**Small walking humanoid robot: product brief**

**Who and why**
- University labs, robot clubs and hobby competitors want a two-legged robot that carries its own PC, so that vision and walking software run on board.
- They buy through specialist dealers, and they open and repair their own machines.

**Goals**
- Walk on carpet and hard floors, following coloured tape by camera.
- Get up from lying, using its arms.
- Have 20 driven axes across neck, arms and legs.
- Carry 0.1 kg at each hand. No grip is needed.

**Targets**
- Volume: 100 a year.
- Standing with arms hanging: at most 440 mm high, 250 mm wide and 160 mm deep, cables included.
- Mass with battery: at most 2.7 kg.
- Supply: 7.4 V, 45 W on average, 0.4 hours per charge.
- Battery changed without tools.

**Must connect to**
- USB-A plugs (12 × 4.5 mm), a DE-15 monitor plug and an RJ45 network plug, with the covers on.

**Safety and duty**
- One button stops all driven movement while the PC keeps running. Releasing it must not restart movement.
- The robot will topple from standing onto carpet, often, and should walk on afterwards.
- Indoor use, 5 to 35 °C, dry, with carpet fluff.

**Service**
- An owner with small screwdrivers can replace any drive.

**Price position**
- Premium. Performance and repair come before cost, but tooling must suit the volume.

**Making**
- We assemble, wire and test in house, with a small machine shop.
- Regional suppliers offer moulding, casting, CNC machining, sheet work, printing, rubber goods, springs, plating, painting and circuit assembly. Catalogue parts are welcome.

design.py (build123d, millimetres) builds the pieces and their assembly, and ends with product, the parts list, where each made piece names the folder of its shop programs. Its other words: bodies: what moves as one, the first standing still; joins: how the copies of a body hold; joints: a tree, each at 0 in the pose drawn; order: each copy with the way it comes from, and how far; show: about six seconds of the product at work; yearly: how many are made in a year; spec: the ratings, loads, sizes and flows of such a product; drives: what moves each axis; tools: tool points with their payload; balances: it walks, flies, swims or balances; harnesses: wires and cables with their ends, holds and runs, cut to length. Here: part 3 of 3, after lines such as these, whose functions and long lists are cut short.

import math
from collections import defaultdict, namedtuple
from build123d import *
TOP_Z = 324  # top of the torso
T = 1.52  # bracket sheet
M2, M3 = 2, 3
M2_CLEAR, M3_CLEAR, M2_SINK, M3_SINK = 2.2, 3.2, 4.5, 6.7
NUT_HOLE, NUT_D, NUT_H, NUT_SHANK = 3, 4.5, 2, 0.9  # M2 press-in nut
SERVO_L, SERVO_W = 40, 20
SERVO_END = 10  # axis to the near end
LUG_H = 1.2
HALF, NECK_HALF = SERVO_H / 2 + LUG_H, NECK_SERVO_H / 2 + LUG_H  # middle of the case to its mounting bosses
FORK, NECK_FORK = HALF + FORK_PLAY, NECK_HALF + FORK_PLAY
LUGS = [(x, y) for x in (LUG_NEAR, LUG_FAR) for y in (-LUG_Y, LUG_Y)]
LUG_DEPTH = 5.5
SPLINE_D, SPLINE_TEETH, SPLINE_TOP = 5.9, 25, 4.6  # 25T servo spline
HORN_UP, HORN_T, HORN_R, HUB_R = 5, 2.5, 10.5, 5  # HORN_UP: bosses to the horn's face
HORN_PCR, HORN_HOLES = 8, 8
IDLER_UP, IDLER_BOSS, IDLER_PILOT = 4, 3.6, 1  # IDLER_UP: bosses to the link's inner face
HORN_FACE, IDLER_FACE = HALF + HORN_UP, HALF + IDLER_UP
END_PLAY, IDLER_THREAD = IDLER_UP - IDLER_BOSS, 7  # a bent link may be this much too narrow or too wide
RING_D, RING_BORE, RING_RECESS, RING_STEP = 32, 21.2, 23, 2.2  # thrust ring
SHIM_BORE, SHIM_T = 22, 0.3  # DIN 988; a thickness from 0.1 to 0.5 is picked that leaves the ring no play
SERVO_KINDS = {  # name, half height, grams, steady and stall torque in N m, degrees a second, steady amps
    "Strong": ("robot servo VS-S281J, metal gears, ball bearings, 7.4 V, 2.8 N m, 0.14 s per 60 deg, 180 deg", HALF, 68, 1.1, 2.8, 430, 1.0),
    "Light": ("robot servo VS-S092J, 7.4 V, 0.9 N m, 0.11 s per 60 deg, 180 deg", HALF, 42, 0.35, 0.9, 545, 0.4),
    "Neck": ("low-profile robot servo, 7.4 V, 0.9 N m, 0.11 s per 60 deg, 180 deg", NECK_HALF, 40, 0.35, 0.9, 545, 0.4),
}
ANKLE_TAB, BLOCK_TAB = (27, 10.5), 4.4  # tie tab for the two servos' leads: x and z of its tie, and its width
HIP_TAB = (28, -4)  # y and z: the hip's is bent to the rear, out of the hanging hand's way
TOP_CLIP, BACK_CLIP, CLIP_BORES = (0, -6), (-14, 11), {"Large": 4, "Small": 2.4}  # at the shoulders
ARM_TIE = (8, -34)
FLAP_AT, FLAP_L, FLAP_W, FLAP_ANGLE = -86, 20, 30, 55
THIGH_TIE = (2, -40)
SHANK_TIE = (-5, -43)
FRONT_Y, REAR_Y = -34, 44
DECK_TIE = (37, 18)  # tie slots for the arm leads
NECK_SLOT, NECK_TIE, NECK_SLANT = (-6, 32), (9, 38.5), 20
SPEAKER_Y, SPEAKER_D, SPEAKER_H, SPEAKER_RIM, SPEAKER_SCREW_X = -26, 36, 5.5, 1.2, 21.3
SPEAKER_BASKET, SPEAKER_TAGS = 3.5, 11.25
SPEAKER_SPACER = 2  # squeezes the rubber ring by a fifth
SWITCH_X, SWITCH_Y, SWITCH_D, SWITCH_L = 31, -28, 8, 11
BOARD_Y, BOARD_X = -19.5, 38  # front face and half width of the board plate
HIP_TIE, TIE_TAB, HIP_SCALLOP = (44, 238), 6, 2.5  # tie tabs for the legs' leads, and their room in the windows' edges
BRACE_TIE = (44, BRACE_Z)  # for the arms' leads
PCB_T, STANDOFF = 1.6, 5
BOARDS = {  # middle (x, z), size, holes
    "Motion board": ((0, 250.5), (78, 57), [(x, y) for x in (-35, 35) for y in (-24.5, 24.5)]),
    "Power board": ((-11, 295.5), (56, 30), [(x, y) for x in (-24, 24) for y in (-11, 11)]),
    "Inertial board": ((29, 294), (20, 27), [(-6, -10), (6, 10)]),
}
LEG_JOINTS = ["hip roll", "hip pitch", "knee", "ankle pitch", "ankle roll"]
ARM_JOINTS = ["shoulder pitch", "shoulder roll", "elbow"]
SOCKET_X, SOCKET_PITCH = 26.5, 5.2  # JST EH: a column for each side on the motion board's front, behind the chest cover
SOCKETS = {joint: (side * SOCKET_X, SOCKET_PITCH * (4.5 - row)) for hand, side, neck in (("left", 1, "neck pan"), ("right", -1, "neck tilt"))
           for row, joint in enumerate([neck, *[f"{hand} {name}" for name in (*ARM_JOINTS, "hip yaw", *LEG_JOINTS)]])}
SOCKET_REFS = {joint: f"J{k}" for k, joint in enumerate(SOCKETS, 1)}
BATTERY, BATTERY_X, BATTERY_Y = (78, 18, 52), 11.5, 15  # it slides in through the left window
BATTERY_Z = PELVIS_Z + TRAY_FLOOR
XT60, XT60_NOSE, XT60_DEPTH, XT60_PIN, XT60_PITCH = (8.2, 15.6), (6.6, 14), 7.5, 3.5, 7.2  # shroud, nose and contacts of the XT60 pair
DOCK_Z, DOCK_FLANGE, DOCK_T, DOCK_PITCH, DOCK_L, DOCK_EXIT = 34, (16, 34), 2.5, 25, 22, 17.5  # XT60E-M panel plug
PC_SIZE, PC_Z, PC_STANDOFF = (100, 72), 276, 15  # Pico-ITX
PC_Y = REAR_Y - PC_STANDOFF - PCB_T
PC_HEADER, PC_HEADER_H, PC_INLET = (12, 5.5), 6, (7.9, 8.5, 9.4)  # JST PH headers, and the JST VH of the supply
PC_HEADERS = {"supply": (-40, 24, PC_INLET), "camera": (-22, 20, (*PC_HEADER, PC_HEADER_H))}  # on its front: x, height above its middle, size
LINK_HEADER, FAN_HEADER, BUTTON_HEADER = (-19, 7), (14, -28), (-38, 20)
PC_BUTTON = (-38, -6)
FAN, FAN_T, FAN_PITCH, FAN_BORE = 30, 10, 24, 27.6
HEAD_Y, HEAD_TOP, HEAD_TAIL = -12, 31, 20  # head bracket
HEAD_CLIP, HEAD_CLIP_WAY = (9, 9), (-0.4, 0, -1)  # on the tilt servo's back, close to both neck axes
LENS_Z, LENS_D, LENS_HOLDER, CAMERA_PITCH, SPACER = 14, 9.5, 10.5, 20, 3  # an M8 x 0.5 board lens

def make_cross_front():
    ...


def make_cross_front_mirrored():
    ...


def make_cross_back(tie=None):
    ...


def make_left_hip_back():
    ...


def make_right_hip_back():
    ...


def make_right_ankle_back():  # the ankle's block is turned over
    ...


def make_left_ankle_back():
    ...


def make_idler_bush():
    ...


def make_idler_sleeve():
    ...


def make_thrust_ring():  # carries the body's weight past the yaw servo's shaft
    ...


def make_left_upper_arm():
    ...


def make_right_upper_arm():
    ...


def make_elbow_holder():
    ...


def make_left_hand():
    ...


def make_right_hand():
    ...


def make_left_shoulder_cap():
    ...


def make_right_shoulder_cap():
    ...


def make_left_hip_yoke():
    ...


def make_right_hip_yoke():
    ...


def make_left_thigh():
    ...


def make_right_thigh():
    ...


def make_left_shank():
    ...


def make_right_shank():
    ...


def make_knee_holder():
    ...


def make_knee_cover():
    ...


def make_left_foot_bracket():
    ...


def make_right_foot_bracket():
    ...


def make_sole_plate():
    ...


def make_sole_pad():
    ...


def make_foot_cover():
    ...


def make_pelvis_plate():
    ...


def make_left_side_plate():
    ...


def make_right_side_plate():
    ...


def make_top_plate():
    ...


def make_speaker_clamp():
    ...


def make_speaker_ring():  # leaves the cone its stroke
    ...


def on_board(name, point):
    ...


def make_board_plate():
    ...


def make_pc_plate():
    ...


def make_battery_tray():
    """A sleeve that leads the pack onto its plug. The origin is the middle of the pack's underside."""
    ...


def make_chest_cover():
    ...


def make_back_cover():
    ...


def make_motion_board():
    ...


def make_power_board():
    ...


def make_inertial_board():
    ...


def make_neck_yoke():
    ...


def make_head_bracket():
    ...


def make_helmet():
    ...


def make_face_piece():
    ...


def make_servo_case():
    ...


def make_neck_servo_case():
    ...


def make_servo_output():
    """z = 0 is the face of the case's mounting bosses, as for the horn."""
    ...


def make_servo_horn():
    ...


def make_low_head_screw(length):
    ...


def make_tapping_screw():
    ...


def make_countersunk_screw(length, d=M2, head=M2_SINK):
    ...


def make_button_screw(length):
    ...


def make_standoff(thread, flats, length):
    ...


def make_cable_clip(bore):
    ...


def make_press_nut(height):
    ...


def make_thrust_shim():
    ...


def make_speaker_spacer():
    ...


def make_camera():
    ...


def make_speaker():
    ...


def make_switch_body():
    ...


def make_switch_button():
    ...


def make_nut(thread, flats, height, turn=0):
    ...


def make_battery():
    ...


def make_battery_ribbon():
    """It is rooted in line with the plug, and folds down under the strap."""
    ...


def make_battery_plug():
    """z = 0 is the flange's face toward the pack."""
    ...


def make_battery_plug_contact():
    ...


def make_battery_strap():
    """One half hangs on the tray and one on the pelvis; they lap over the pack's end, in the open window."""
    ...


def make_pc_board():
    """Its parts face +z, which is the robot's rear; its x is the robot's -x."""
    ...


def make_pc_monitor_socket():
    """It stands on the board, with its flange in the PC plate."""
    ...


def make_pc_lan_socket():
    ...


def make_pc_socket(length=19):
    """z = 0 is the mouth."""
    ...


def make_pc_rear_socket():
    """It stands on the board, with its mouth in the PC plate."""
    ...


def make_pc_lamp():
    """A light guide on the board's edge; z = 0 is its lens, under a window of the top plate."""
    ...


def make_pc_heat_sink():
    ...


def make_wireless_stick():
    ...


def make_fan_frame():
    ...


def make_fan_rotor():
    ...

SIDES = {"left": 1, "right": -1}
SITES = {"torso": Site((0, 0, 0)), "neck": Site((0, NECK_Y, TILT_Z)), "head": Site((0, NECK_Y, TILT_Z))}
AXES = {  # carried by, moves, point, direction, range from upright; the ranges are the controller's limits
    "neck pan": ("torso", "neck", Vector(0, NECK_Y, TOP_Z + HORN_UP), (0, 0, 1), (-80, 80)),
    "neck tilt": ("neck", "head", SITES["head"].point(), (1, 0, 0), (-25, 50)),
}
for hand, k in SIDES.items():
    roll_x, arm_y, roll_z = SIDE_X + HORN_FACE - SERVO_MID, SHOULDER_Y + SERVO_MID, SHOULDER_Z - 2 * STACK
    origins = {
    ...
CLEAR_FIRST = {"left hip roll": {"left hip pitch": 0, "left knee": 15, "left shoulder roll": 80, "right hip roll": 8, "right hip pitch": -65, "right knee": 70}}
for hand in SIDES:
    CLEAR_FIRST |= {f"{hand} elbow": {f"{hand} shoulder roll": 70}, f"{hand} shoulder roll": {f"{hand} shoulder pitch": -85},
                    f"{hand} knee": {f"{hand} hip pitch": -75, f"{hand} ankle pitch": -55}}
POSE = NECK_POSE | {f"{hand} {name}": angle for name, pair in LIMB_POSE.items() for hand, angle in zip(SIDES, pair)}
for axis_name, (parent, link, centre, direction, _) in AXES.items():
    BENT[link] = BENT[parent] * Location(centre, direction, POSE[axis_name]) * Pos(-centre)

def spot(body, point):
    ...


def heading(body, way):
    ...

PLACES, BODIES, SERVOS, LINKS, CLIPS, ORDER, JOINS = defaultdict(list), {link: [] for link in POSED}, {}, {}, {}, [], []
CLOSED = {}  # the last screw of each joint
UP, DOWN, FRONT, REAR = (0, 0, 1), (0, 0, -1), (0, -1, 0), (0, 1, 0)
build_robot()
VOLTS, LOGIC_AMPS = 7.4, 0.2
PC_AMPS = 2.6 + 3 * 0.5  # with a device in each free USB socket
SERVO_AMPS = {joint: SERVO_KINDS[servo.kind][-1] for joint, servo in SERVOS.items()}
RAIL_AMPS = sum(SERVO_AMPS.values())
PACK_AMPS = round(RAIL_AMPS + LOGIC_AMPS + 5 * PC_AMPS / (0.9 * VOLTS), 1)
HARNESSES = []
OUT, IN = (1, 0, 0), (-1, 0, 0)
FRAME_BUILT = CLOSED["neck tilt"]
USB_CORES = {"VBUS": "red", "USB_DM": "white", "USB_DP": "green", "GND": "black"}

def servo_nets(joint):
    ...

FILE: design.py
class Harness:
    """Points are given on a link of the upright robot's left half, and mirrored for the right."""

    def __init__(self, name, hand="left", after=FRAME_BUILT):
        self.hand, self.ends, self.holds, self.runs, self.wires, self.cables = hand, {}, {}, [], [], []
        HARNESSES.append({"name": name, "after": after, "ends": self.ends, "holds": self.holds, "runs": self.runs, "wires": self.wires, "cables": self.cables})

    def site(self, link):
        body = link if link in SITES else f"{self.hand} {link}"
        return body, SITES[body]._replace(side=SIDES[self.hand])

    def along(self, link, *points):
        body, site = self.site(link)
        return [spot(body, site.point(*p)) for p in points]

    def way(self, link, way):
        body, site = self.site(link)
        return heading(body, site.way(*way))

    def hold(self, name, link, at, along, **how):
        self.holds[name] = {**how, "at": self.along(link, at)[0], "along": self.way(link, along)}

    def end(self, name, on, by, link, at, out, row, **more):
        self.ends[name] = {**({"on": on} if on else {}), "by": by, "at": self.along(link, at)[0], "out": self.way(link, out), "row": self.way(link, row), **more}

    def plug(self, name, board, ref, **more):
        self.ends[name] = {"board": f"{board} board-1", "ref": ref, **more}

    def header(self, name, by):
        x, z, size = PC_HEADERS[name]
        self.end("PC", "PC board-1", by, "torso", (x, PC_Y - size[2], PC_Z + z), FRONT, OUT)

    def run(self, *via, **how):
        self.runs.append({"via": list(via), **how})

    def join(self, a, b, size, *cores):
        self.wires += [[net, f"{a}.{pin}", f"{b}.{pin}", f"{size} {colour}", amps] for pin, (net, colour, amps) in enumerate(cores, 1)]

    def usb(self, a, b, amps):
        """A twisted 90 ohm data pair and two supply cores; the screen's drain wire goes to pin 5."""
        cores = [[net, str(pin), str(pin), colour, amps] for pin, (net, colour) in enumerate(USB_CORES.items(), 1)]
        self.cables.append({"kind": "4xAWG30 screened robot cable, USB 2.0", "d": 2.6, "from": a, "to": b, "cores": cores + [["GND", "5", "5", "screen", 0]]})

    def servo(self, name, notch, colours=("black", "red", "black"), lean=0):
        """A servo's own lead, out of the notch in its floor, at its far end or at its near end; it may lean to the rear."""
        joint = name if name in SERVOS else f"{self.hand} {name}"
        servo = SERVOS[joint]
        floor, far, amps = LUG_H - servo.half, SERVO_L - SERVO_END, SERVO_AMPS[joint]
        at, out = {"floor": ((far - 2.5, 0, floor), DOWN), "far": ((far, 0, floor + 1), OUT), "near": ((-SERVO_END - 1.2, 0, floor + 5), DOWN)}[notch]
        mouth = servo.at * Plane(at, x_dir=REAR, z_dir=out).location
        self.ends[name] = {"on": servo.case, "by": "lead", "pitch": 1.2, "at": spot(servo.body, mouth.position),
                           "out": heading(servo.body, mouth.z_axis.direction + Vector(REAR) * lean), "row": heading(servo.body, mouth.x_axis.direction)}
        self.plug(f"{name} plug", "Motion", SOCKET_REFS[joint], keyed="numbered flag on the lead")
        self.join(f"{name} plug", name, "AWG26 silicone", *zip(servo_nets(joint), colours, (amps, amps, 0.01)))

    def round_board(self, joint, z):
        """The way from a servo's socket round the motion board's edge, which it passes two thirds of the way to height z."""
        socket = on_board("Motion board", SOCKETS[joint])[1]
        return self.along("torso", (SOCKET_X + 6, -41, socket), (BOARD_X + 3, -32, (socket + 2 * z) / 3))


def wire_leg(hand):
    leg, cheek = Harness(f"{hand.capitalize()} leg", hand), IDLER_FACE + T
    leg.hold("waist", "torso", (HIP_TIE[0], BOARD_Y - 3.5, HIP_TIE[1]), (1, 0.05, -0.25), tie="Board plate-1")
    leg.hold("cuff", "torso", (HIP_TIE[0] + 14, BOARD_Y - 0.5, HIP_TIE[1] - 9.5), (1, 0.3, -1.6))
    leg.hold("thigh", "thigh", (cheek + 2.2, *THIGH_TIE), DOWN, tie=LINKS[f"{hand} thigh"])
    leg.hold("shank", "shank", (cheek + 2.2, *SHANK_TIE), DOWN, tie=LINKS[f"{hand} shank"])
    leg.hold("hip", "hip", (FORK + T + 2, *HIP_TAB), REAR, tie=LINKS[f"{hand} hip"])
    leg.hold("ankle", "ankle", (ANKLE_TAB[0], HALF - 1.8, ANKLE_TAB[1]), (1, 0, -0.4), tie=LINKS[f"{hand} ankle"])
    for joint, length in zip(LEG_JOINTS, (39, 37, 36, 37, 39)):
        leg.servo(joint, "far" if joint == "hip roll" else "floor", ["black"] * 3, lean=joint == "knee")
        leg.run(f"{joint} plug", length, *leg.round_board(f"{hand} {joint}", HIP_TIE[1]), "waist")
    leg.run("waist", 17.8, "cuff", cover="sleeve")  # guards the leads in the window
    # Both hip loops are in braid, since a hand can brush them.
    leg.run("cuff", 105, *leg.along("torso", (64, -13, 218)), *leg.along("hip", (32, 12, 28), (33, 31, 14), (29, 38, 1)), "hip", cover="braid")
    leg.run("hip", 27, *leg.along("hip", (23.5, 19, -3), (23.5, 16, 3), (23, 17, 8.5)), "hip pitch")
    leg.run("hip", 15.5, "hip roll")
    leg.run("cuff", 106, *leg.along("torso", (65, -16, 217), (70, -8, 196)), *leg.along("thigh", (31, 2, -15)), "thigh", cover="braid")
    leg.run("thigh", 85, *leg.along("shank", (30, 3, 0)), "shank")
    leg.run("shank", 50, *leg.along("shank", (28, 0, -51), (28, 6, -44), (27, 6, -30)), "knee")
    leg.run("shank", 73, *leg.along("ankle", (31, -4, -5), (35, 8, 4), (34, 17, 8)), "ankle")
    leg.run("ankle", 8.5, "ankle pitch")
    # The roll servo's lead climbs behind the back bracket, out of the sweep of the shank's cheek.
    leg.run("ankle", 31, *leg.along("ankle", (22, 17, 8), (22, 21, 7), (21, 23, 3), (18, 24, -8)), "ankle roll")


def wire_arm(hand):
    arm, back = Harness(f"{hand.capitalize()} arm", hand, CLOSED[f"{hand} shoulder roll"]), HALF + T
    arm.servo("shoulder pitch", "near")
    arm.servo("shoulder roll", "far")
    arm.servo("elbow", "floor")
    arm.hold("inside", "torso", (BRACE_TIE[0], BOARD_Y - 2.6, BRACE_TIE[1]), DOWN, tie="Board plate-1")
    arm.hold("deck", "torso", (DECK_TIE[0], DECK_TIE[1] - 2.5, TOP_Z + 2.2), IN, tie="Top plate-1")
    arm.hold("shoulder", "shoulder", (*TOP_CLIP, SERVO_W + 1 + CLIP_BORES["Large"] / 2), IN, by=CLIPS[hand, "Large"])
    arm.hold("block", "shoulder", (BACK_CLIP[0], back + 1 + CLIP_BORES["Small"] / 2, BACK_CLIP[1]), UP, by=CLIPS[hand, "Small"])
    arm.hold("arm", "upper arm", (ARM_TIE[0], IDLER_FACE + T + 1.3, ARM_TIE[1]), UP, tie=LINKS[f"{hand} upper arm"])
    for joint, length in zip(ARM_JOINTS, (45, 49, 53)):
        arm.run(f"{joint} plug", length, *arm.round_board(f"{hand} {joint}", 274), "inside")
    arm.run("inside", 66, *arm.along("torso", (47, -20, 304), (44, -11, 310), (36, 0, 317), (33, 6, 324), (31, 12, 327)), "deck", cover="sleeve")
    arm.run("deck", 68, *arm.along("torso", (50, 16, 332)), *arm.along("shoulder", (-16, -4, 22.5)), "shoulder")
    arm.run("shoulder", 50, *arm.along("shoulder", (20, -6, 23), (25, -9, 18), (24.5, -15, 11), (20.5, -20, 10)), "shoulder pitch")
    arm.run("shoulder", 66, *arm.along("shoulder", (20, -3, 23), (25, 5, 13), (26, 16, -6)), "shoulder roll")
    arm.run("shoulder", 58, *arm.along("shoulder", (9, -2, 23), (3, 6, 22), (-12, 13, 21.5), (-14, 23, 22)), "block")
    arm.run("block", 70, *arm.along("upper arm", (-5, 31, 4), (2, 31, -14)), "arm")
    arm.run("arm", 55, *arm.along("upper arm", (14, 29, -54), (28, 27, -69)), "elbow")


def wire_neck():
    neck = Harness("Head", after=CLIPS["head"])  # laid and clipped before the helmet goes on
    neck.servo("neck tilt", "floor", lean=1.5)
    neck.end("camera", "Camera-1", "lead", "head", (CAMERA_PITCH / 2, HEAD_Y - T - SPACER - 0.5, LENS_Z + 8), UP, OUT, pitch=0.5)
    neck.header("camera", "JST PH 5")
    neck.usb("PC", "camera", 0.2)
    neck.hold("head", "head", (HEAD_CLIP[0], SERVO_W / 2 + 1 + CLIP_BORES["Large"] / 2, HEAD_CLIP[1]), HEAD_CLIP_WAY, by=CLIPS["head"])
    neck.hold("deck", "torso", (*NECK_TIE, TOP_Z + 2.4), Rot(Z=NECK_SLANT).x_axis.direction, tie="Top plate-1")
    neck.hold("inside", "torso", (-BRACE_TIE[0], BOARD_Y + T + 1.3, BRACE_TIE[1]), DOWN, tie="Board plate-1")
    for later in (neck.holds["deck"], neck.holds["inside"], neck.ends["neck tilt plug"], neck.ends["PC"]):
        later["after"] = FRAME_BUILT
    neck.run("camera", 60, *neck.along("head", (11, -13, 33), (13, -2, 37), (14, 11, 33), (14, 15, 22)), "head")
    neck.run("neck tilt", 54, *neck.along("head", (-19, 11, 27), (-5, 14, 24), (9, 14, 20)), "head")
    loop = neck.along("torso", (-2, 20, 345), (-13, 28, 337), (-21, 40, 334), (-20, 55, 335), (-9, 66, 338), (6, 69, 340), (20, 62, 337), (23, 49, 331))
    neck.run("head", 155, *loop, "deck", cover="sleeve")  # one wide turn behind the head takes pan and tilt
    neck.run("deck", 98, *neck.along("torso", (-5, 31, 323), (-14, 15, 318), (-41, -11, 304)), "inside")
    neck.run("inside", 50, *neck.along("torso", (-43, -18, 278), (-41, -32, 275), (-32, -41, 274)), "neck tilt plug")
    neck.run("deck", 96, *neck.along("torso", (-6, 32, 323), (-14, 18, 320), (-16, 2, 320), (-17, -7, 309), (-20, 2, 298)), "PC")
    pan = Harness("Neck pan")
    pan.servo("neck pan", "floor")
    pan.run("neck pan plug", 70, *pan.round_board("neck pan", 275), *pan.along("torso", (41, -16, 276), (29, 0, 280)), "neck pan")


def wire_hip_yaw(hand):
    yaw = Harness(f"{hand.capitalize()} hip yaw", hand)
    yaw.servo("hip yaw", "floor")
    yaw.run("hip yaw plug", 80, *yaw.round_board(f"{hand} hip yaw", 260), *yaw.along("torso", (41, -16, 262), (28, -13, 264), (12, -8, 265)), "hip yaw")

def wire_torso():
    feed, share = Harness("Servo feed"), round(RAIL_AMPS / 3, 1)
    feed.plug("power", "Power", "J2")
    feed.plug("motion", "Motion", "J21")
    feed.join("power", "motion", "AWG18 silicone", *[("GND", "black", share)] * 3, *[("VSERVO", "red", share)] * 3, ("VLOGIC", "yellow", LOGIC_AMPS))
    feed.run("power", 38, *feed.along("torso", (-5, -50, 272)), "motion")

    main, stop = Harness("Main switch", "right"), Harness("Stop switch")
    for switch, ref, copy in ((main, "J4", 1), (stop, "J5", 2)):
        switch.plug("power", "Power", ref, keyed="numbered flag on the lead")
        switch.end("switch", f"Switch body-{copy}", "lead", "torso", (SWITCH_X, SWITCH_Y - 1, TOP_Z - SWITCH_L), DOWN, OUT, pitch=2.5)
    main.join("power", "switch", "AWG28 silicone", ("MAIN", "blue", 0.01), ("GND", "black", 0.01))
    main.run("switch", 40, *main.along("torso", (SWITCH_X, -34, 308), (34.5, -41, 299)), "power")
    stop.plug("latch", "Motion", "J25")  # one loop through latch and button: a broken wire or a pulled plug is a stop
    stop.wires += [[net, a, b, f"AWG28 silicone {colour}", 0.01] for net, a, b, colour in (
        ("RUN", "power.1", "latch.1", "blue"), ("STOP", "latch.2", "switch.1", "white"), ("GND", "switch.2", "power.2", "black"))]
    stop.hold("fork", "torso", (19, -43, 294), (1, -0.3, 0.3))
    stop.run("power", 12, "fork")
    stop.run("fork", 31, *stop.along("torso", (27, -40, 300), (SWITCH_X, -32, 307)), "switch")
    stop.run("fork", 50, *stop.along("torso", (25, -44, 290), (19, -46, 280), (7, -43, 271)), "latch")

    gyro = Harness("Inertial link")
    gyro.plug("motion", "Motion", "J23")
    gyro.plug("sensor", "Inertial", "J1")
    gyro.join("motion", "sensor", "AWG28 silicone", ("+3V3", "red", 0.01), ("SDA", "blue", 0.01), ("SCL", "yellow", 0.01), ("GND", "black", 0.01))
    gyro.run("motion", 40, *gyro.along("torso", (32, -44, 273)), "sensor")

    sound = Harness("Speaker")
    sound.plug("motion", "Motion", "J24", keyed="numbered flag on the lead")
    sound.end("speaker", "Speaker-1", "solder", "torso", (0, SPEAKER_Y - SPEAKER_TAGS, TOP_Z - T - SPEAKER_SPACER + SPEAKER_RIM - SPEAKER_BASKET - 0.6), DOWN, OUT, pitch=3.2)
    sound.join("motion", "speaker", "AWG28 silicone", ("SPK_P", "red", 0.25), ("SPK_N", "black", 0.25))
    sound.run("speaker", 75, *sound.along("torso", (4, -45, 300), (17, -44, 270)), "motion", cover="twisted")

    # The three plugs behind the boards go in while the frame is open on all sides, and stay in.
    tail = Harness("Battery tail", after="@boards")
    tail.plug("power", "Power", "J1")
    tail.end("dock", "Battery plug-1", "solder", "torso", (BATTERY_X - BATTERY[0] / 2 - DOCK_EXIT, BATTERY_Y, BATTERY_Z + DOCK_Z + XT60[1] / 2 + 1), UP, REAR, pitch=4.5)
    tail.join("power", "dock", "AWG14 silicone", ("GND", "black", PACK_AMPS), ("BAT", "red", PACK_AMPS))
    tail.run("dock", 46, *tail.along("torso", (-42, 15, 280), (-30, 10, 291)), "power")

    supply = Harness("PC supply", after="@boards")
    supply.plug("power", "Power", "J3")
    supply.header("supply", "JST VH 2")
    supply.join("power", "PC", "AWG18 silicone", ("GND", "black", PC_AMPS), ("PC_5V", "red", PC_AMPS))
    supply.run("power", 82, *supply.along("torso", (-18, -4, 304), (-18, 2, 317), (-27, 4, 314), (-28, 6, 300)), "PC")

    link = Harness("USB link", after="@boards")
    link.plug("motion", "Motion", "J22")
    link.end("PC", "PC board-1", "JST PH 5", "torso", (LINK_HEADER[0] + PC_HEADER[1] / 2, PC_Y - PC_HEADER_H / 2, PC_Z + LINK_HEADER[1]), OUT, UP, keyed="numbered flag on the lead")
    link.usb("motion", "PC", 0.02)
    link.run("motion", 105, *link.along("torso", (12, -3, 274), (22, -3, 276), (35, 10, 281), (22, 23, 284)), "PC")

    button = Harness("PC button", after="PC board-1")
    button.end("button", "PC switch body-1", "lead", "torso", (PC_BUTTON[0], REAR_Y + T - SWITCH_L, PC_Z + PC_BUTTON[1]), FRONT, OUT, pitch=2.5)
    button.end("PC", "PC board-1", "JST PH 2", "torso", (BUTTON_HEADER[0], PC_Y + PCB_T + PC_HEADER_H / 2, PC_Z + BUTTON_HEADER[1] - PC_HEADER[1] / 2), DOWN, OUT)
    button.join("PC", "button", "AWG28 silicone", ("POWER_ON", "blue", 0.01), ("GND", "black", 0.01))
    button.run("button", 24, "PC")

    fan = Harness("Fan lead", after="PC board-1")
    fan.end("fan", "Fan frame-1", "lead", "torso", (0, REAR_Y + T + 2, PC_Z - FAN / 2), DOWN, OUT, pitch=1)
    fan.end("PC", "PC board-1", "JST PH 2", "torso", (FAN_HEADER[0], PC_Y + PCB_T + PC_HEADER_H, PC_Z + FAN_HEADER[1]), REAR, OUT)
    fan.join("PC", "fan", "AWG28 silicone", ("+5V", "red", 0.14), ("GND", "black", 0.14))
    fan.run("fan", 32, *fan.along("torso", (5, 50, 250)), "PC")


for hand in SIDES:
    wire_leg(hand)
    wire_hip_yaw(hand)
    wire_arm(hand)
wire_neck()
wire_torso()


# ======== Parts list
def made(names, material, finish):
    return {name: {"folder": name.lower().replace(" ", "_"), "material": material, "finish": finish} for name in names}


def bought(name, material, finish, grams, *threads, **more):
    return {"bought": name, "material": material, "finish": finish, "grams": grams, **({"threads": list(threads)} if threads else {}), **more}


def thread(male, d, z0, z1, x=0, y=0, pitch=None):
    return {"male": male, "d": d, "pitch": pitch or {M2: 0.4, M3: 0.5}[d], "from": [x, y, z0], "to": [x, y, z1]}


def servo_entries():
    entries = {}
    for kind, (name, half, grams, *_) in SERVO_KINDS.items():
        idler = IDLER_PILOT - half - IDLER_BOSS
        bosses = [thread(False, M2, end * half, end * (half - LUG_DEPTH), x, y) for x, y in LUGS for end in (-1, 1)]
        entries[f"{kind} servo"] = bought(name, "pa6, glass-filled", "black plastic", grams - 3, *bosses, thread(False, M3, idler, idler + IDLER_THREAD))
        entries[f"{kind} servo output"] = bought(name, "steel", "steel", 3, thread(False, M3, SPLINE_TOP, SPLINE_TOP - 6))
    return entries


def horn_entry(finish):
    taps = [thread(False, M2, HORN_UP, HORN_UP - HORN_T, at.position.X, at.position.Y) for at in PolarLocations(HORN_PCR, HORN_HOLES)]
    return bought(f"round servo horn 25T, 21 mm, 8 x M2 on 16, {finish}", "aluminium", finish, 2.3, *taps)


def joint_entry(name):
    on, moves, at, way, ends = AXES[name]
    entry = {"name": name, "type": "hinge", "on": on, "moves": moves, "at": spot(on, at), "axis": heading(on, way), "range": [end - POSE[name] for end in ends]}
    if name in CLEAR_FIRST:
        entry["after"] = {other: angle - POSE[other] for other, angle in CLEAR_FIRST[name].items()}
    return entry


def low_head(length, finish):
    return bought(f"low-head machine screw M2 x {length}, cross recess, JCIS 10-70", "steel", finish, 0.05 + 0.02 * length, thread(True, M2, 0, -length))


def knurled_insert(kind, height):
    return bought(f"miniature knurled press-in {kind} M2, {height} high, for a {NUT_HOLE} mm hole", "steel", "zinc steel", 0.11 * height, thread(False, M2, -NUT_SHANK, height))


def standoff(d, flats, length, grams):
    return bought(f"hexagon standoff M{d} x {length}, female-female, {flats} across flats, brass", "brass", "brass", grams,
                  thread(False, d, 0, length / 2), thread(False, d, length, length / 2))


BRACKETS = ["Pelvis plate", "Top plate", "Board plate", "PC plate", "Speaker clamp", "Neck yoke", "Head bracket",
            "Cross front", "Cross front mirrored", "Cross back", "Elbow holder", "Knee holder", "Sole plate",
            *[f"{hand} {name}" for hand in ("Left", "Right") for name in ("side plate", "upper arm", "hand", "hip yoke", "hip back", "thigh", "shank", "ankle back", "foot bracket")]]
COVERS = ["Helmet", "Chest cover", "Back cover", "Left shoulder cap", "Right shoulder cap", "Knee cover", "Foot cover"]
PC = "Pico-ITX computer 100 x 72, Atom 1.6 GHz, 5 V 10 W, with flash disk, heat sink, two status lights, VGA, LAN and four USB sockets"
SWITCH = "latching push switch M8 x 0.75 with leads, 24 V 0.5 A"
PC_SWITCH = "momentary push switch M8 x 0.75 with leads, 24 V 0.5 A"
PACK = ("lithium polymer battery pack 2S in a hard case, 7.4 V 3 Ah, 30 A and twice that for 10 s, "
        "with protection board, balancer, thermistor, built-in XT60 socket and pull ribbon")
DOCK = "panel plug XT60E-M with cap, 30 A"
COOLER = "axial fan 30 x 30 x 10, 5 V 0.7 W, 7 m3/h"


def leg_pose(hand, yaw, roll, pitch, knee):
    """The ankle keeps the sole level under the leaning torso."""
    lean = -SIDES[hand] * (POSE["right hip roll"] + POSE["right ankle roll"])
    angles = {"hip yaw": yaw, "hip roll": roll, "hip pitch": pitch, "knee": knee, "ankle pitch": -pitch - knee, "ankle roll": lean - roll}
    return {f"{hand} {name}": angle for name, angle in angles.items()}


def arm_pose(hand, pitch, roll, elbow):
    return {f"{hand} shoulder pitch": pitch, f"{hand} shoulder roll": roll, f"{hand} elbow": elbow}


def scene(seconds, pan, tilt, left_leg, right_leg, left_arm, right_arm):
    angles = {"neck pan": pan, "neck tilt": tilt} | leg_pose("left", *left_leg) | leg_pose("right", *right_leg) | arm_pose("left", *left_arm) | arm_pose("right", *right_arm)
    return {"move": {name: angle - POSE[name] for name, angle in angles.items()}, "seconds": seconds}


SHOW = [
    scene(0.6, 20, 30, (0, 3, -17, 8), (0, -4, -10, 35), (25, 20, 15), (-35, 19, 25)),
    scene(0.6, 0, 40, (0, 1, -6, 12), (0, 5, -48, 85), (0, 20, 20), (0, 19, 15)),
    scene(0.6, -20, 30, (0, 2, 7, 8), (0, -3, -25, 21), (-35, 20, 30), (25, 19, 10)),
    scene(0.6, 0, 25, (10, 9, -52, 88), (0, -6, -10, 22), (0, 20, 15), (0, 19, 15)),
    scene(0.7, 45, 10, (20, 7, -12, 8), (8, -4, -14, 35), (20, 25, 20), (-30, 25, 25)),
    scene(1.0, -30, -10, (0, 5, -4, 8), (0, -4, -15, 29), (0, 45, 75), (-80, 100, 20)),
    scene(0.5, -30, -10, (0, 5, -4, 8), (0, -4, -15, 29), (0, 45, 75), (-80, 70, 80)),
    scene(0.5, -10, 0, (0, 5, -4, 8), (0, -4, -15, 29), (0, 45, 75), (-80, 100, 20)),
    {"move": {name: 0 for name in AXES}, "seconds": 1.0},
]


if __name__ == "__main__":
    pelvis_plate = make_pelvis_plate()
    left_side_plate = make_left_side_plate()
    right_side_plate = make_right_side_plate()
    top_plate = make_top_plate()
    board_plate = make_board_plate()
    pc_plate = make_pc_plate()
    battery_tray = make_battery_tray()
    speaker_clamp = make_speaker_clamp()
    neck_yoke = make_neck_yoke()
    head_bracket = make_head_bracket()
    cross_front = make_cross_front()
    cross_front_mirrored = make_cross_front_mirrored()
    cross_back = make_cross_back()
    left_hip_back = make_left_hip_back()
    right_hip_back = make_right_hip_back()
    left_ankle_back = make_left_ankle_back()
    right_ankle_back = make_right_ankle_back()
    left_upper_arm = make_left_upper_arm()
    right_upper_arm = make_right_upper_arm()
    elbow_holder = make_elbow_holder()
    left_hand = make_left_hand()
    right_hand = make_right_hand()
    left_hip_yoke = make_left_hip_yoke()
    right_hip_yoke = make_right_hip_yoke()
    left_thigh = make_left_thigh()
    right_thigh = make_right_thigh()
    left_shank = make_left_shank()
    right_shank = make_right_shank()
    knee_holder = make_knee_holder()
    left_foot_bracket = make_left_foot_bracket()
    right_foot_bracket = make_right_foot_bracket()
    sole_plate = make_sole_plate()
    sole_pad = make_sole_pad()
    helmet = make_helmet()
    face_piece = make_face_piece()
    chest_cover = make_chest_cover()
    back_cover = make_back_cover()
    left_shoulder_cap = make_left_shoulder_cap()
    right_shoulder_cap = make_right_shoulder_cap()
    knee_cover = make_knee_cover()
    foot_cover = make_foot_cover()
    idler_bush = make_idler_bush()
    idler_sleeve = make_idler_sleeve()
    thrust_ring = make_thrust_ring()
    thrust_shim = make_thrust_shim()
    motion_board = make_motion_board()
    power_board = make_power_board()
    inertial_board = make_inertial_board()
    servo_horn = make_servo_horn()
    bright_servo_horn = make_servo_horn()
    camera = make_camera()
    speaker_spacer = make_speaker_spacer()
    speaker_ring = make_speaker_ring()
    speaker = make_speaker()
    switch_body = make_switch_body()
    switch_button = make_switch_button()
    pc_switch_body = make_switch_body()
    pc_switch_button = make_switch_button()
    battery = make_battery()
    battery_ribbon = make_battery_ribbon()
    battery_plug = make_battery_plug()
    battery_plug_contact = make_battery_plug_contact()
    battery_strap = make_battery_strap()
    pc_board = make_pc_board()
    pc_socket = make_pc_socket()
    pc_rear_socket = make_pc_rear_socket()
    pc_lamp = make_pc_lamp()
    pc_monitor_socket = make_pc_monitor_socket()
    pc_lan_socket = make_pc_lan_socket()
    pc_heat_sink = make_pc_heat_sink()
    wireless_stick = make_wireless_stick()
    fan_frame = make_fan_frame()
    fan_rotor = make_fan_rotor()
    tapping_screw = make_tapping_screw()
    strong_servo = make_servo_case()
    light_servo = make_servo_case()
    neck_servo = make_neck_servo_case()
    strong_servo_output = make_servo_output()
    light_servo_output = make_servo_output()
    neck_servo_output = make_servo_output()
    press_nut = make_press_nut(NUT_H)
    camera_spacer = make_press_nut(SPACER)
    board_screw = make_low_head_screw(4)
    short_screw = make_low_head_screw(3.5)
    frame_screw = make_low_head_screw(5)
    horn_screw = make_low_head_screw(4)
    speaker_screw = make_low_head_screw(7)
    servo_screw = make_low_head_screw(6)
    button_screw = make_button_screw(6)
    idler_screw = make_button_screw(10)
    fan_screw = make_button_screw(14)
    fan_nut = make_nut(M3, 5.5, 2.4)
    plug_screw = make_countersunk_screw(8, M3, M3_SINK)
    switch_nut = make_nut(SWITCH_D, 10, 2, 30)
    sole_screw = make_countersunk_screw(5)
    sole_tapping_screw = make_countersunk_screw(6)
    large_cable_clip = make_cable_clip(CLIP_BORES["Large"])
    small_cable_clip = make_cable_clip(CLIP_BORES["Small"])
    board_standoff = make_standoff(M2, 4, STANDOFF)
    pc_standoff = make_standoff(M3, 5.5, PC_STANDOFF)
    assembly = Compound(children=[
        *[at * pelvis_plate for at in PLACES["Pelvis plate"]],  # Pelvis plate
        *[at * left_side_plate for at in PLACES["Left side plate"]],  # Left side plate
        *[at * right_side_plate for at in PLACES["Right side plate"]],  # Right side plate
        *[at * top_plate for at in PLACES["Top plate"]],  # Top plate
        *[at * board_plate for at in PLACES["Board plate"]],  # Board plate
        *[at * pc_plate for at in PLACES["PC plate"]],  # PC plate
        *[at * battery_tray for at in PLACES["Battery tray"]],  # Battery tray
        *[at * speaker_clamp for at in PLACES["Speaker clamp"]],  # Speaker clamp
        *[at * neck_yoke for at in PLACES["Neck yoke"]],  # Neck yoke
        *[at * head_bracket for at in PLACES["Head bracket"]],  # Head bracket
        *[at * cross_front for at in PLACES["Cross front"]],  # Cross front
        *[at * cross_front_mirrored for at in PLACES["Cross front mirrored"]],  # Cross front mirrored
        *[at * cross_back for at in PLACES["Cross back"]],  # Cross back
        *[at * left_hip_back for at in PLACES["Left hip back"]],  # Left hip back
        *[at * right_hip_back for at in PLACES["Right hip back"]],  # Right hip back
        *[at * left_ankle_back for at in PLACES["Left ankle back"]],  # Left ankle back
        *[at * right_ankle_back for at in PLACES["Right ankle back"]],  # Right ankle back
        *[at * left_upper_arm for at in PLACES["Left upper arm"]],  # Left upper arm
        *[at * right_upper_arm for at in PLACES["Right upper arm"]],  # Right upper arm
        *[at * elbow_holder for at in PLACES["Elbow holder"]],  # Elbow holder
        *[at * left_hand for at in PLACES["Left hand"]],  # Left hand
        *[at * right_hand for at in PLACES["Right hand"]],  # Right hand
        *[at * left_hip_yoke for at in PLACES["Left hip yoke"]],  # Left hip yoke
        *[at * right_hip_yoke for at in PLACES["Right hip yoke"]],  # Right hip yoke
        *[at * left_thigh for at in PLACES["Left thigh"]],  # Left thigh
        *[at * right_thigh for at in PLACES["Right thigh"]],  # Right thigh
        *[at * left_shank for at in PLACES["Left shank"]],  # Left shank
        *[at * right_shank for at in PLACES["Right shank"]],  # Right shank
        *[at * knee_holder for at in PLACES["Knee holder"]],  # Knee holder
        *[at * left_foot_bracket for at in PLACES["Left foot bracket"]],  # Left foot bracket
        *[at * right_foot_bracket for at in PLACES["Right foot bracket"]],  # Right foot bracket
        *[at * sole_plate for at in PLACES["Sole plate"]],  # Sole plate
        *[at * sole_pad for at in PLACES["Sole pad"]],  # Sole pad
        *[at * helmet for at in PLACES["Helmet"]],  # Helmet
        *[at * face_piece for at in PLACES["Face piece"]],  # Face piece
        *[at * chest_cover for at in PLACES["Chest cover"]],  # Chest cover
        *[at * back_cover for at in PLACES["Back cover"]],  # Back cover
        *[at * left_shoulder_cap for at in PLACES["Left shoulder cap"]],  # Left shoulder cap
        *[at * right_shoulder_cap for at in PLACES["Right shoulder cap"]],  # Right shoulder cap
        *[at * knee_cover for at in PLACES["Knee cover"]],  # Knee cover
        *[at * foot_cover for at in PLACES["Foot cover"]],  # Foot cover
        *[at * idler_bush for at in PLACES["Idler bush"]],  # Idler bush
        *[at * idler_sleeve for at in PLACES["Idler sleeve"]],  # Idler sleeve
        *[at * thrust_ring for at in PLACES["Thrust ring"]],  # Thrust ring
        *[at * thrust_shim for at in PLACES["Thrust shim"]],  # Thrust shim
        *[at * motion_board for at in PLACES["Motion board"]],  # Motion board
        *[at * power_board for at in PLACES["Power board"]],  # Power board
        *[at * inertial_board for at in PLACES["Inertial board"]],  # Inertial board
        *[at * servo_horn for at in PLACES["Servo horn"]],  # Servo horn
        *[at * bright_servo_horn for at in PLACES["Bright servo horn"]],  # Bright servo horn
        *[at * camera for at in PLACES["Camera"]],  # Camera
        *[at * speaker_spacer for at in PLACES["Speaker spacer"]],  # Speaker spacer
        *[at * speaker_ring for at in PLACES["Speaker ring"]],  # Speaker ring
        *[at * speaker for at in PLACES["Speaker"]],  # Speaker
        *[at * switch_body for at in PLACES["Switch body"]],  # Switch body
        *[at * switch_button for at in PLACES["Switch button"]],  # Switch button
        *[at * pc_switch_body for at in PLACES["PC switch body"]],  # PC switch body
        *[at * pc_switch_button for at in PLACES["PC switch button"]],  # PC switch button
        *[at * battery for at in PLACES["Battery"]],  # Battery
        *[at * battery_ribbon for at in PLACES["Battery ribbon"]],  # Battery ribbon
        *[at * battery_plug for at in PLACES["Battery plug"]],  # Battery plug
        *[at * battery_plug_contact for at in PLACES["Battery plug contact"]],  # Battery plug contact
        *[at * battery_strap for at in PLACES["Battery strap"]],  # Battery strap
        *[at * pc_board for at in PLACES["PC board"]],  # PC board
        *[at * pc_socket for at in PLACES["PC socket"]],  # PC socket
        *[at * pc_rear_socket for at in PLACES["PC rear socket"]],  # PC rear socket
        *[at * pc_lamp for at in PLACES["PC lamp"]],  # PC lamp
        *[at * pc_monitor_socket for at in PLACES["PC monitor socket"]],  # PC monitor socket
        *[at * pc_lan_socket for at in PLACES["PC LAN socket"]],  # PC LAN socket
        *[at * pc_heat_sink for at in PLACES["PC heat sink"]],  # PC heat sink
        *[at * wireless_stick for at in PLACES["Wireless stick"]],  # Wireless stick
        *[at * fan_frame for at in PLACES["Fan frame"]],  # Fan frame
        *[at * fan_rotor for at in PLACES["Fan rotor"]],  # Fan rotor
        *[at * tapping_screw for at in PLACES["Tapping screw"]],  # Tapping screw
        *[at * strong_servo for at in PLACES["Strong servo"]],  # Strong servo
        *[at * light_servo for at in PLACES["Light servo"]],  # Light servo
        *[at * neck_servo for at in PLACES["Neck servo"]],  # Neck servo
        *[at * strong_servo_output for at in PLACES["Strong servo output"]],  # Strong servo output
        *[at * light_servo_output for at in PLACES["Light servo output"]],  # Light servo output
        *[at * neck_servo_output for at in PLACES["Neck servo output"]],  # Neck servo output
        *[at * press_nut for at in PLACES["Press nut"]],  # Press nut
        *[at * camera_spacer for at in PLACES["Camera spacer"]],  # Camera spacer
        *[at * board_screw for at in PLACES["Board screw"]],  # Board screw
        *[at * short_screw for at in PLACES["Short screw"]],  # Short screw
        *[at * frame_screw for at in PLACES["Frame screw"]],  # Frame screw
        *[at * horn_screw for at in PLACES["Horn screw"]],  # Horn screw
        *[at * speaker_screw for at in PLACES["Speaker screw"]],  # Speaker screw
        *[at * servo_screw for at in PLACES["Servo screw"]],  # Servo screw
        *[at * button_screw for at in PLACES["Button screw"]],  # Button screw
        *[at * idler_screw for at in PLACES["Idler screw"]],  # Idler screw
        *[at * fan_screw for at in PLACES["Fan screw"]],  # Fan screw
        *[at * fan_nut for at in PLACES["Fan nut"]],  # Fan nut
        *[at * plug_screw for at in PLACES["Plug screw"]],  # Plug screw
        *[at * switch_nut for at in PLACES["Switch nut"]],  # Switch nut
        *[at * sole_screw for at in PLACES["Sole screw"]],  # Sole screw
        *[at * sole_tapping_screw for at in PLACES["Sole tapping screw"]],  # Sole tapping screw
        *[at * large_cable_clip for at in PLACES["Large cable clip"]],  # Large cable clip
        *[at * small_cable_clip for at in PLACES["Small cable clip"]],  # Small cable clip
        *[at * board_standoff for at in PLACES["Board standoff"]],  # Board standoff
        *[at * pc_standoff for at in PLACES["PC standoff"]],  # PC standoff
    ])

product = {
    "name": "Robovie-PC humanoid robot",
    "yearly": 100,
    "pieces": {
        **made(BRACKETS, "aluminium 5052-H32", "anodised aluminium"),
        **made(COVERS, "PA12", "#1a2346 paint"),
        **made(["Face piece"], "PA12", "#1c2029 paint"),
        **made(["Battery tray"], "PA12", "dark grey plastic"),
        **made(["Sole pad", "Speaker ring"], "rubber", "black rubber"),
        **made(["Idler bush", "Thrust ring"], "acetal (POM)", "black plastic"),
        **made(["Idler sleeve"], "stainless steel 303", "stainless steel"),
        **made(BOARDS, "FR4", "green"),
        **servo_entries(),
        "Servo horn": horn_entry("black anodised"),
        "Bright servo horn": horn_entry("anodised aluminium"),
        "PC board": bought(PC, "FR4", "green", 85),
        "PC heat sink": bought(PC, "aluminium", "aluminium", 27),
        "PC socket": bought(PC, "steel", "nickel plated", 2),
        "PC rear socket": bought(PC, "steel", "nickel plated", 2),
        "PC lamp": bought(PC, "PC", "#2a50ff plastic", 0.5),
        "PC monitor socket": bought(PC, "pbt, glass-filled", "blue plastic", 8),
        "PC LAN socket": bought(PC, "pbt, glass-filled", "nickel plated", 4),
        "Fan frame": bought(COOLER, "pbt, glass-filled", "black plastic", 5.2),
        "Fan rotor": bought(COOLER, "pbt, glass-filled", "dark grey plastic", 3.6),
        "Wireless stick": bought("USB wireless LAN stick, 5 V", "ABS", "white plastic", 4),
        "Camera": bought("USB board camera, 1.3 megapixels, M8 lens, 5 V, with screened lead", "FR4", "black plastic", 6),
        "Press nut": knurled_insert("nut", NUT_H),
        "Camera spacer": knurled_insert("spacer", SPACER),
        "Speaker spacer": bought("round spacer M2 x 2, bore 2.2, outside 4, brass", "brass", "brass", 0.15),
        **{f"{size} cable clip": bought(f"self-adhesive wire clip for {bore} mm, base 8 x 8, nylon", "PA6", "black plastic", 0.15) for size, bore in CLIP_BORES.items()},
        "Speaker": bought("small loudspeaker 36 x 5.5, 8 ohm, 0.5 W", "steel", "black", 9),
        "Switch body": bought(SWITCH, "PA6", "black plastic", 2, thread(True, SWITCH_D, 0, -6, pitch=0.75)),
        "Switch button": bought(SWITCH, "steel", "blackened steel", 1),
        "Switch nut": bought("panel nut M8 x 0.75, 10 across flats", "brass", "nickel plated", 0.6, thread(False, SWITCH_D, 0, 2, pitch=0.75)),
        "PC switch body": bought(PC_SWITCH, "PA6", "black plastic", 2, thread(True, SWITCH_D, 0, -6, pitch=0.75)),
        "PC switch button": bought(PC_SWITCH, "steel", "blackened steel", 1),
        "Battery": bought(PACK, "pouch cells in an ABS case", "dark grey plastic", 160),
        "Battery ribbon": bought(PACK, "fabric", "black fabric", 0.2, flexible=True),
        "Battery plug": bought(DOCK, "PA6", "black plastic", 4),
        "Battery plug contact": bought(DOCK, "brass", "brass", 1.5),
        "Battery strap": bought("hook-and-loop strap 10 wide, two halves with an eye each", "fabric", "black fabric", 1.5, flexible=True),
        "Thrust shim": bought(f"shim ring {SHIM_BORE} x {RING_D} x {SHIM_T}, steel, DIN 988", "steel strip, cold rolled", "steel", 1),
        "Board standoff": standoff(M2, 4, STANDOFF, 0.49),
        "PC standoff": standoff(M3, 5.5, PC_STANDOFF, 2.64),
        "Short screw": low_head(3.5, "blackened steel"),
        "Horn screw": low_head(4, "blackened steel"),
        "Board screw": low_head(4, "nickel plated"),
        "Frame screw": low_head(5, "nickel plated"),
        "Servo screw": low_head(6, "blackened steel"),
        "Speaker screw": low_head(7, "nickel plated"),
        "Button screw": {"bought": "ISO7380 M3x6", "finish": "blackened steel"},
        "Idler screw": {"bought": "ISO7380 M3x10"},
        "Fan screw": {"bought": "ISO7380 M3x14"},
        "Fan nut": {"bought": "ISO4032 M3"},
        "Plug screw": bought("countersunk tapping screw for plastics 3 x 8, cross recess", "steel", "zinc steel", 0.45, thread(True, M3, -1.9, -8, pitch=-1.3)),
        "Sole screw": {"bought": "ISO10642 M2x5"},
        "Tapping screw": {"bought": "TAPPING 2x6"},
        "Sole tapping screw": bought("countersunk tapping screw for plastics 2 x 6, cross recess", "steel", "zinc steel", 0.15, thread(True, M2, -1.3, -6, pitch=-0.9)),
    },
    "bodies": BODIES,
    # Machine screws are set with low-strength threadlocker, which is not listed as a join
    "joins": JOINS,  # "glue" is the self-adhesive back of pads, ring, ribbon and clips
    "joints": [joint_entry(name) for name in AXES],
    "drives": [{"joint": name, "by": [SERVOS[name].case, SERVOS[name].output], **dict(zip(("rated", "peak", "speed"), SERVO_KINDS[SERVOS[name].kind][3:])), "brake": False}
               for name in AXES],
    "tools": [{"on": LINKS[f"{hand} hand"], "at": spot(f"{hand} hand", SITES[f"{hand} hand"].point(12, 0, FLAP_AT - 8)), "payload_kg": 0.1} for hand in SIDES],
    "balances": True,
    "harnesses": HARNESSES,
    "order": ORDER,
    "show": SHOW,
    "spec": {"grams": 2400, "volts": 7.4, "watts": 45, "run_hours": 0.4},
}
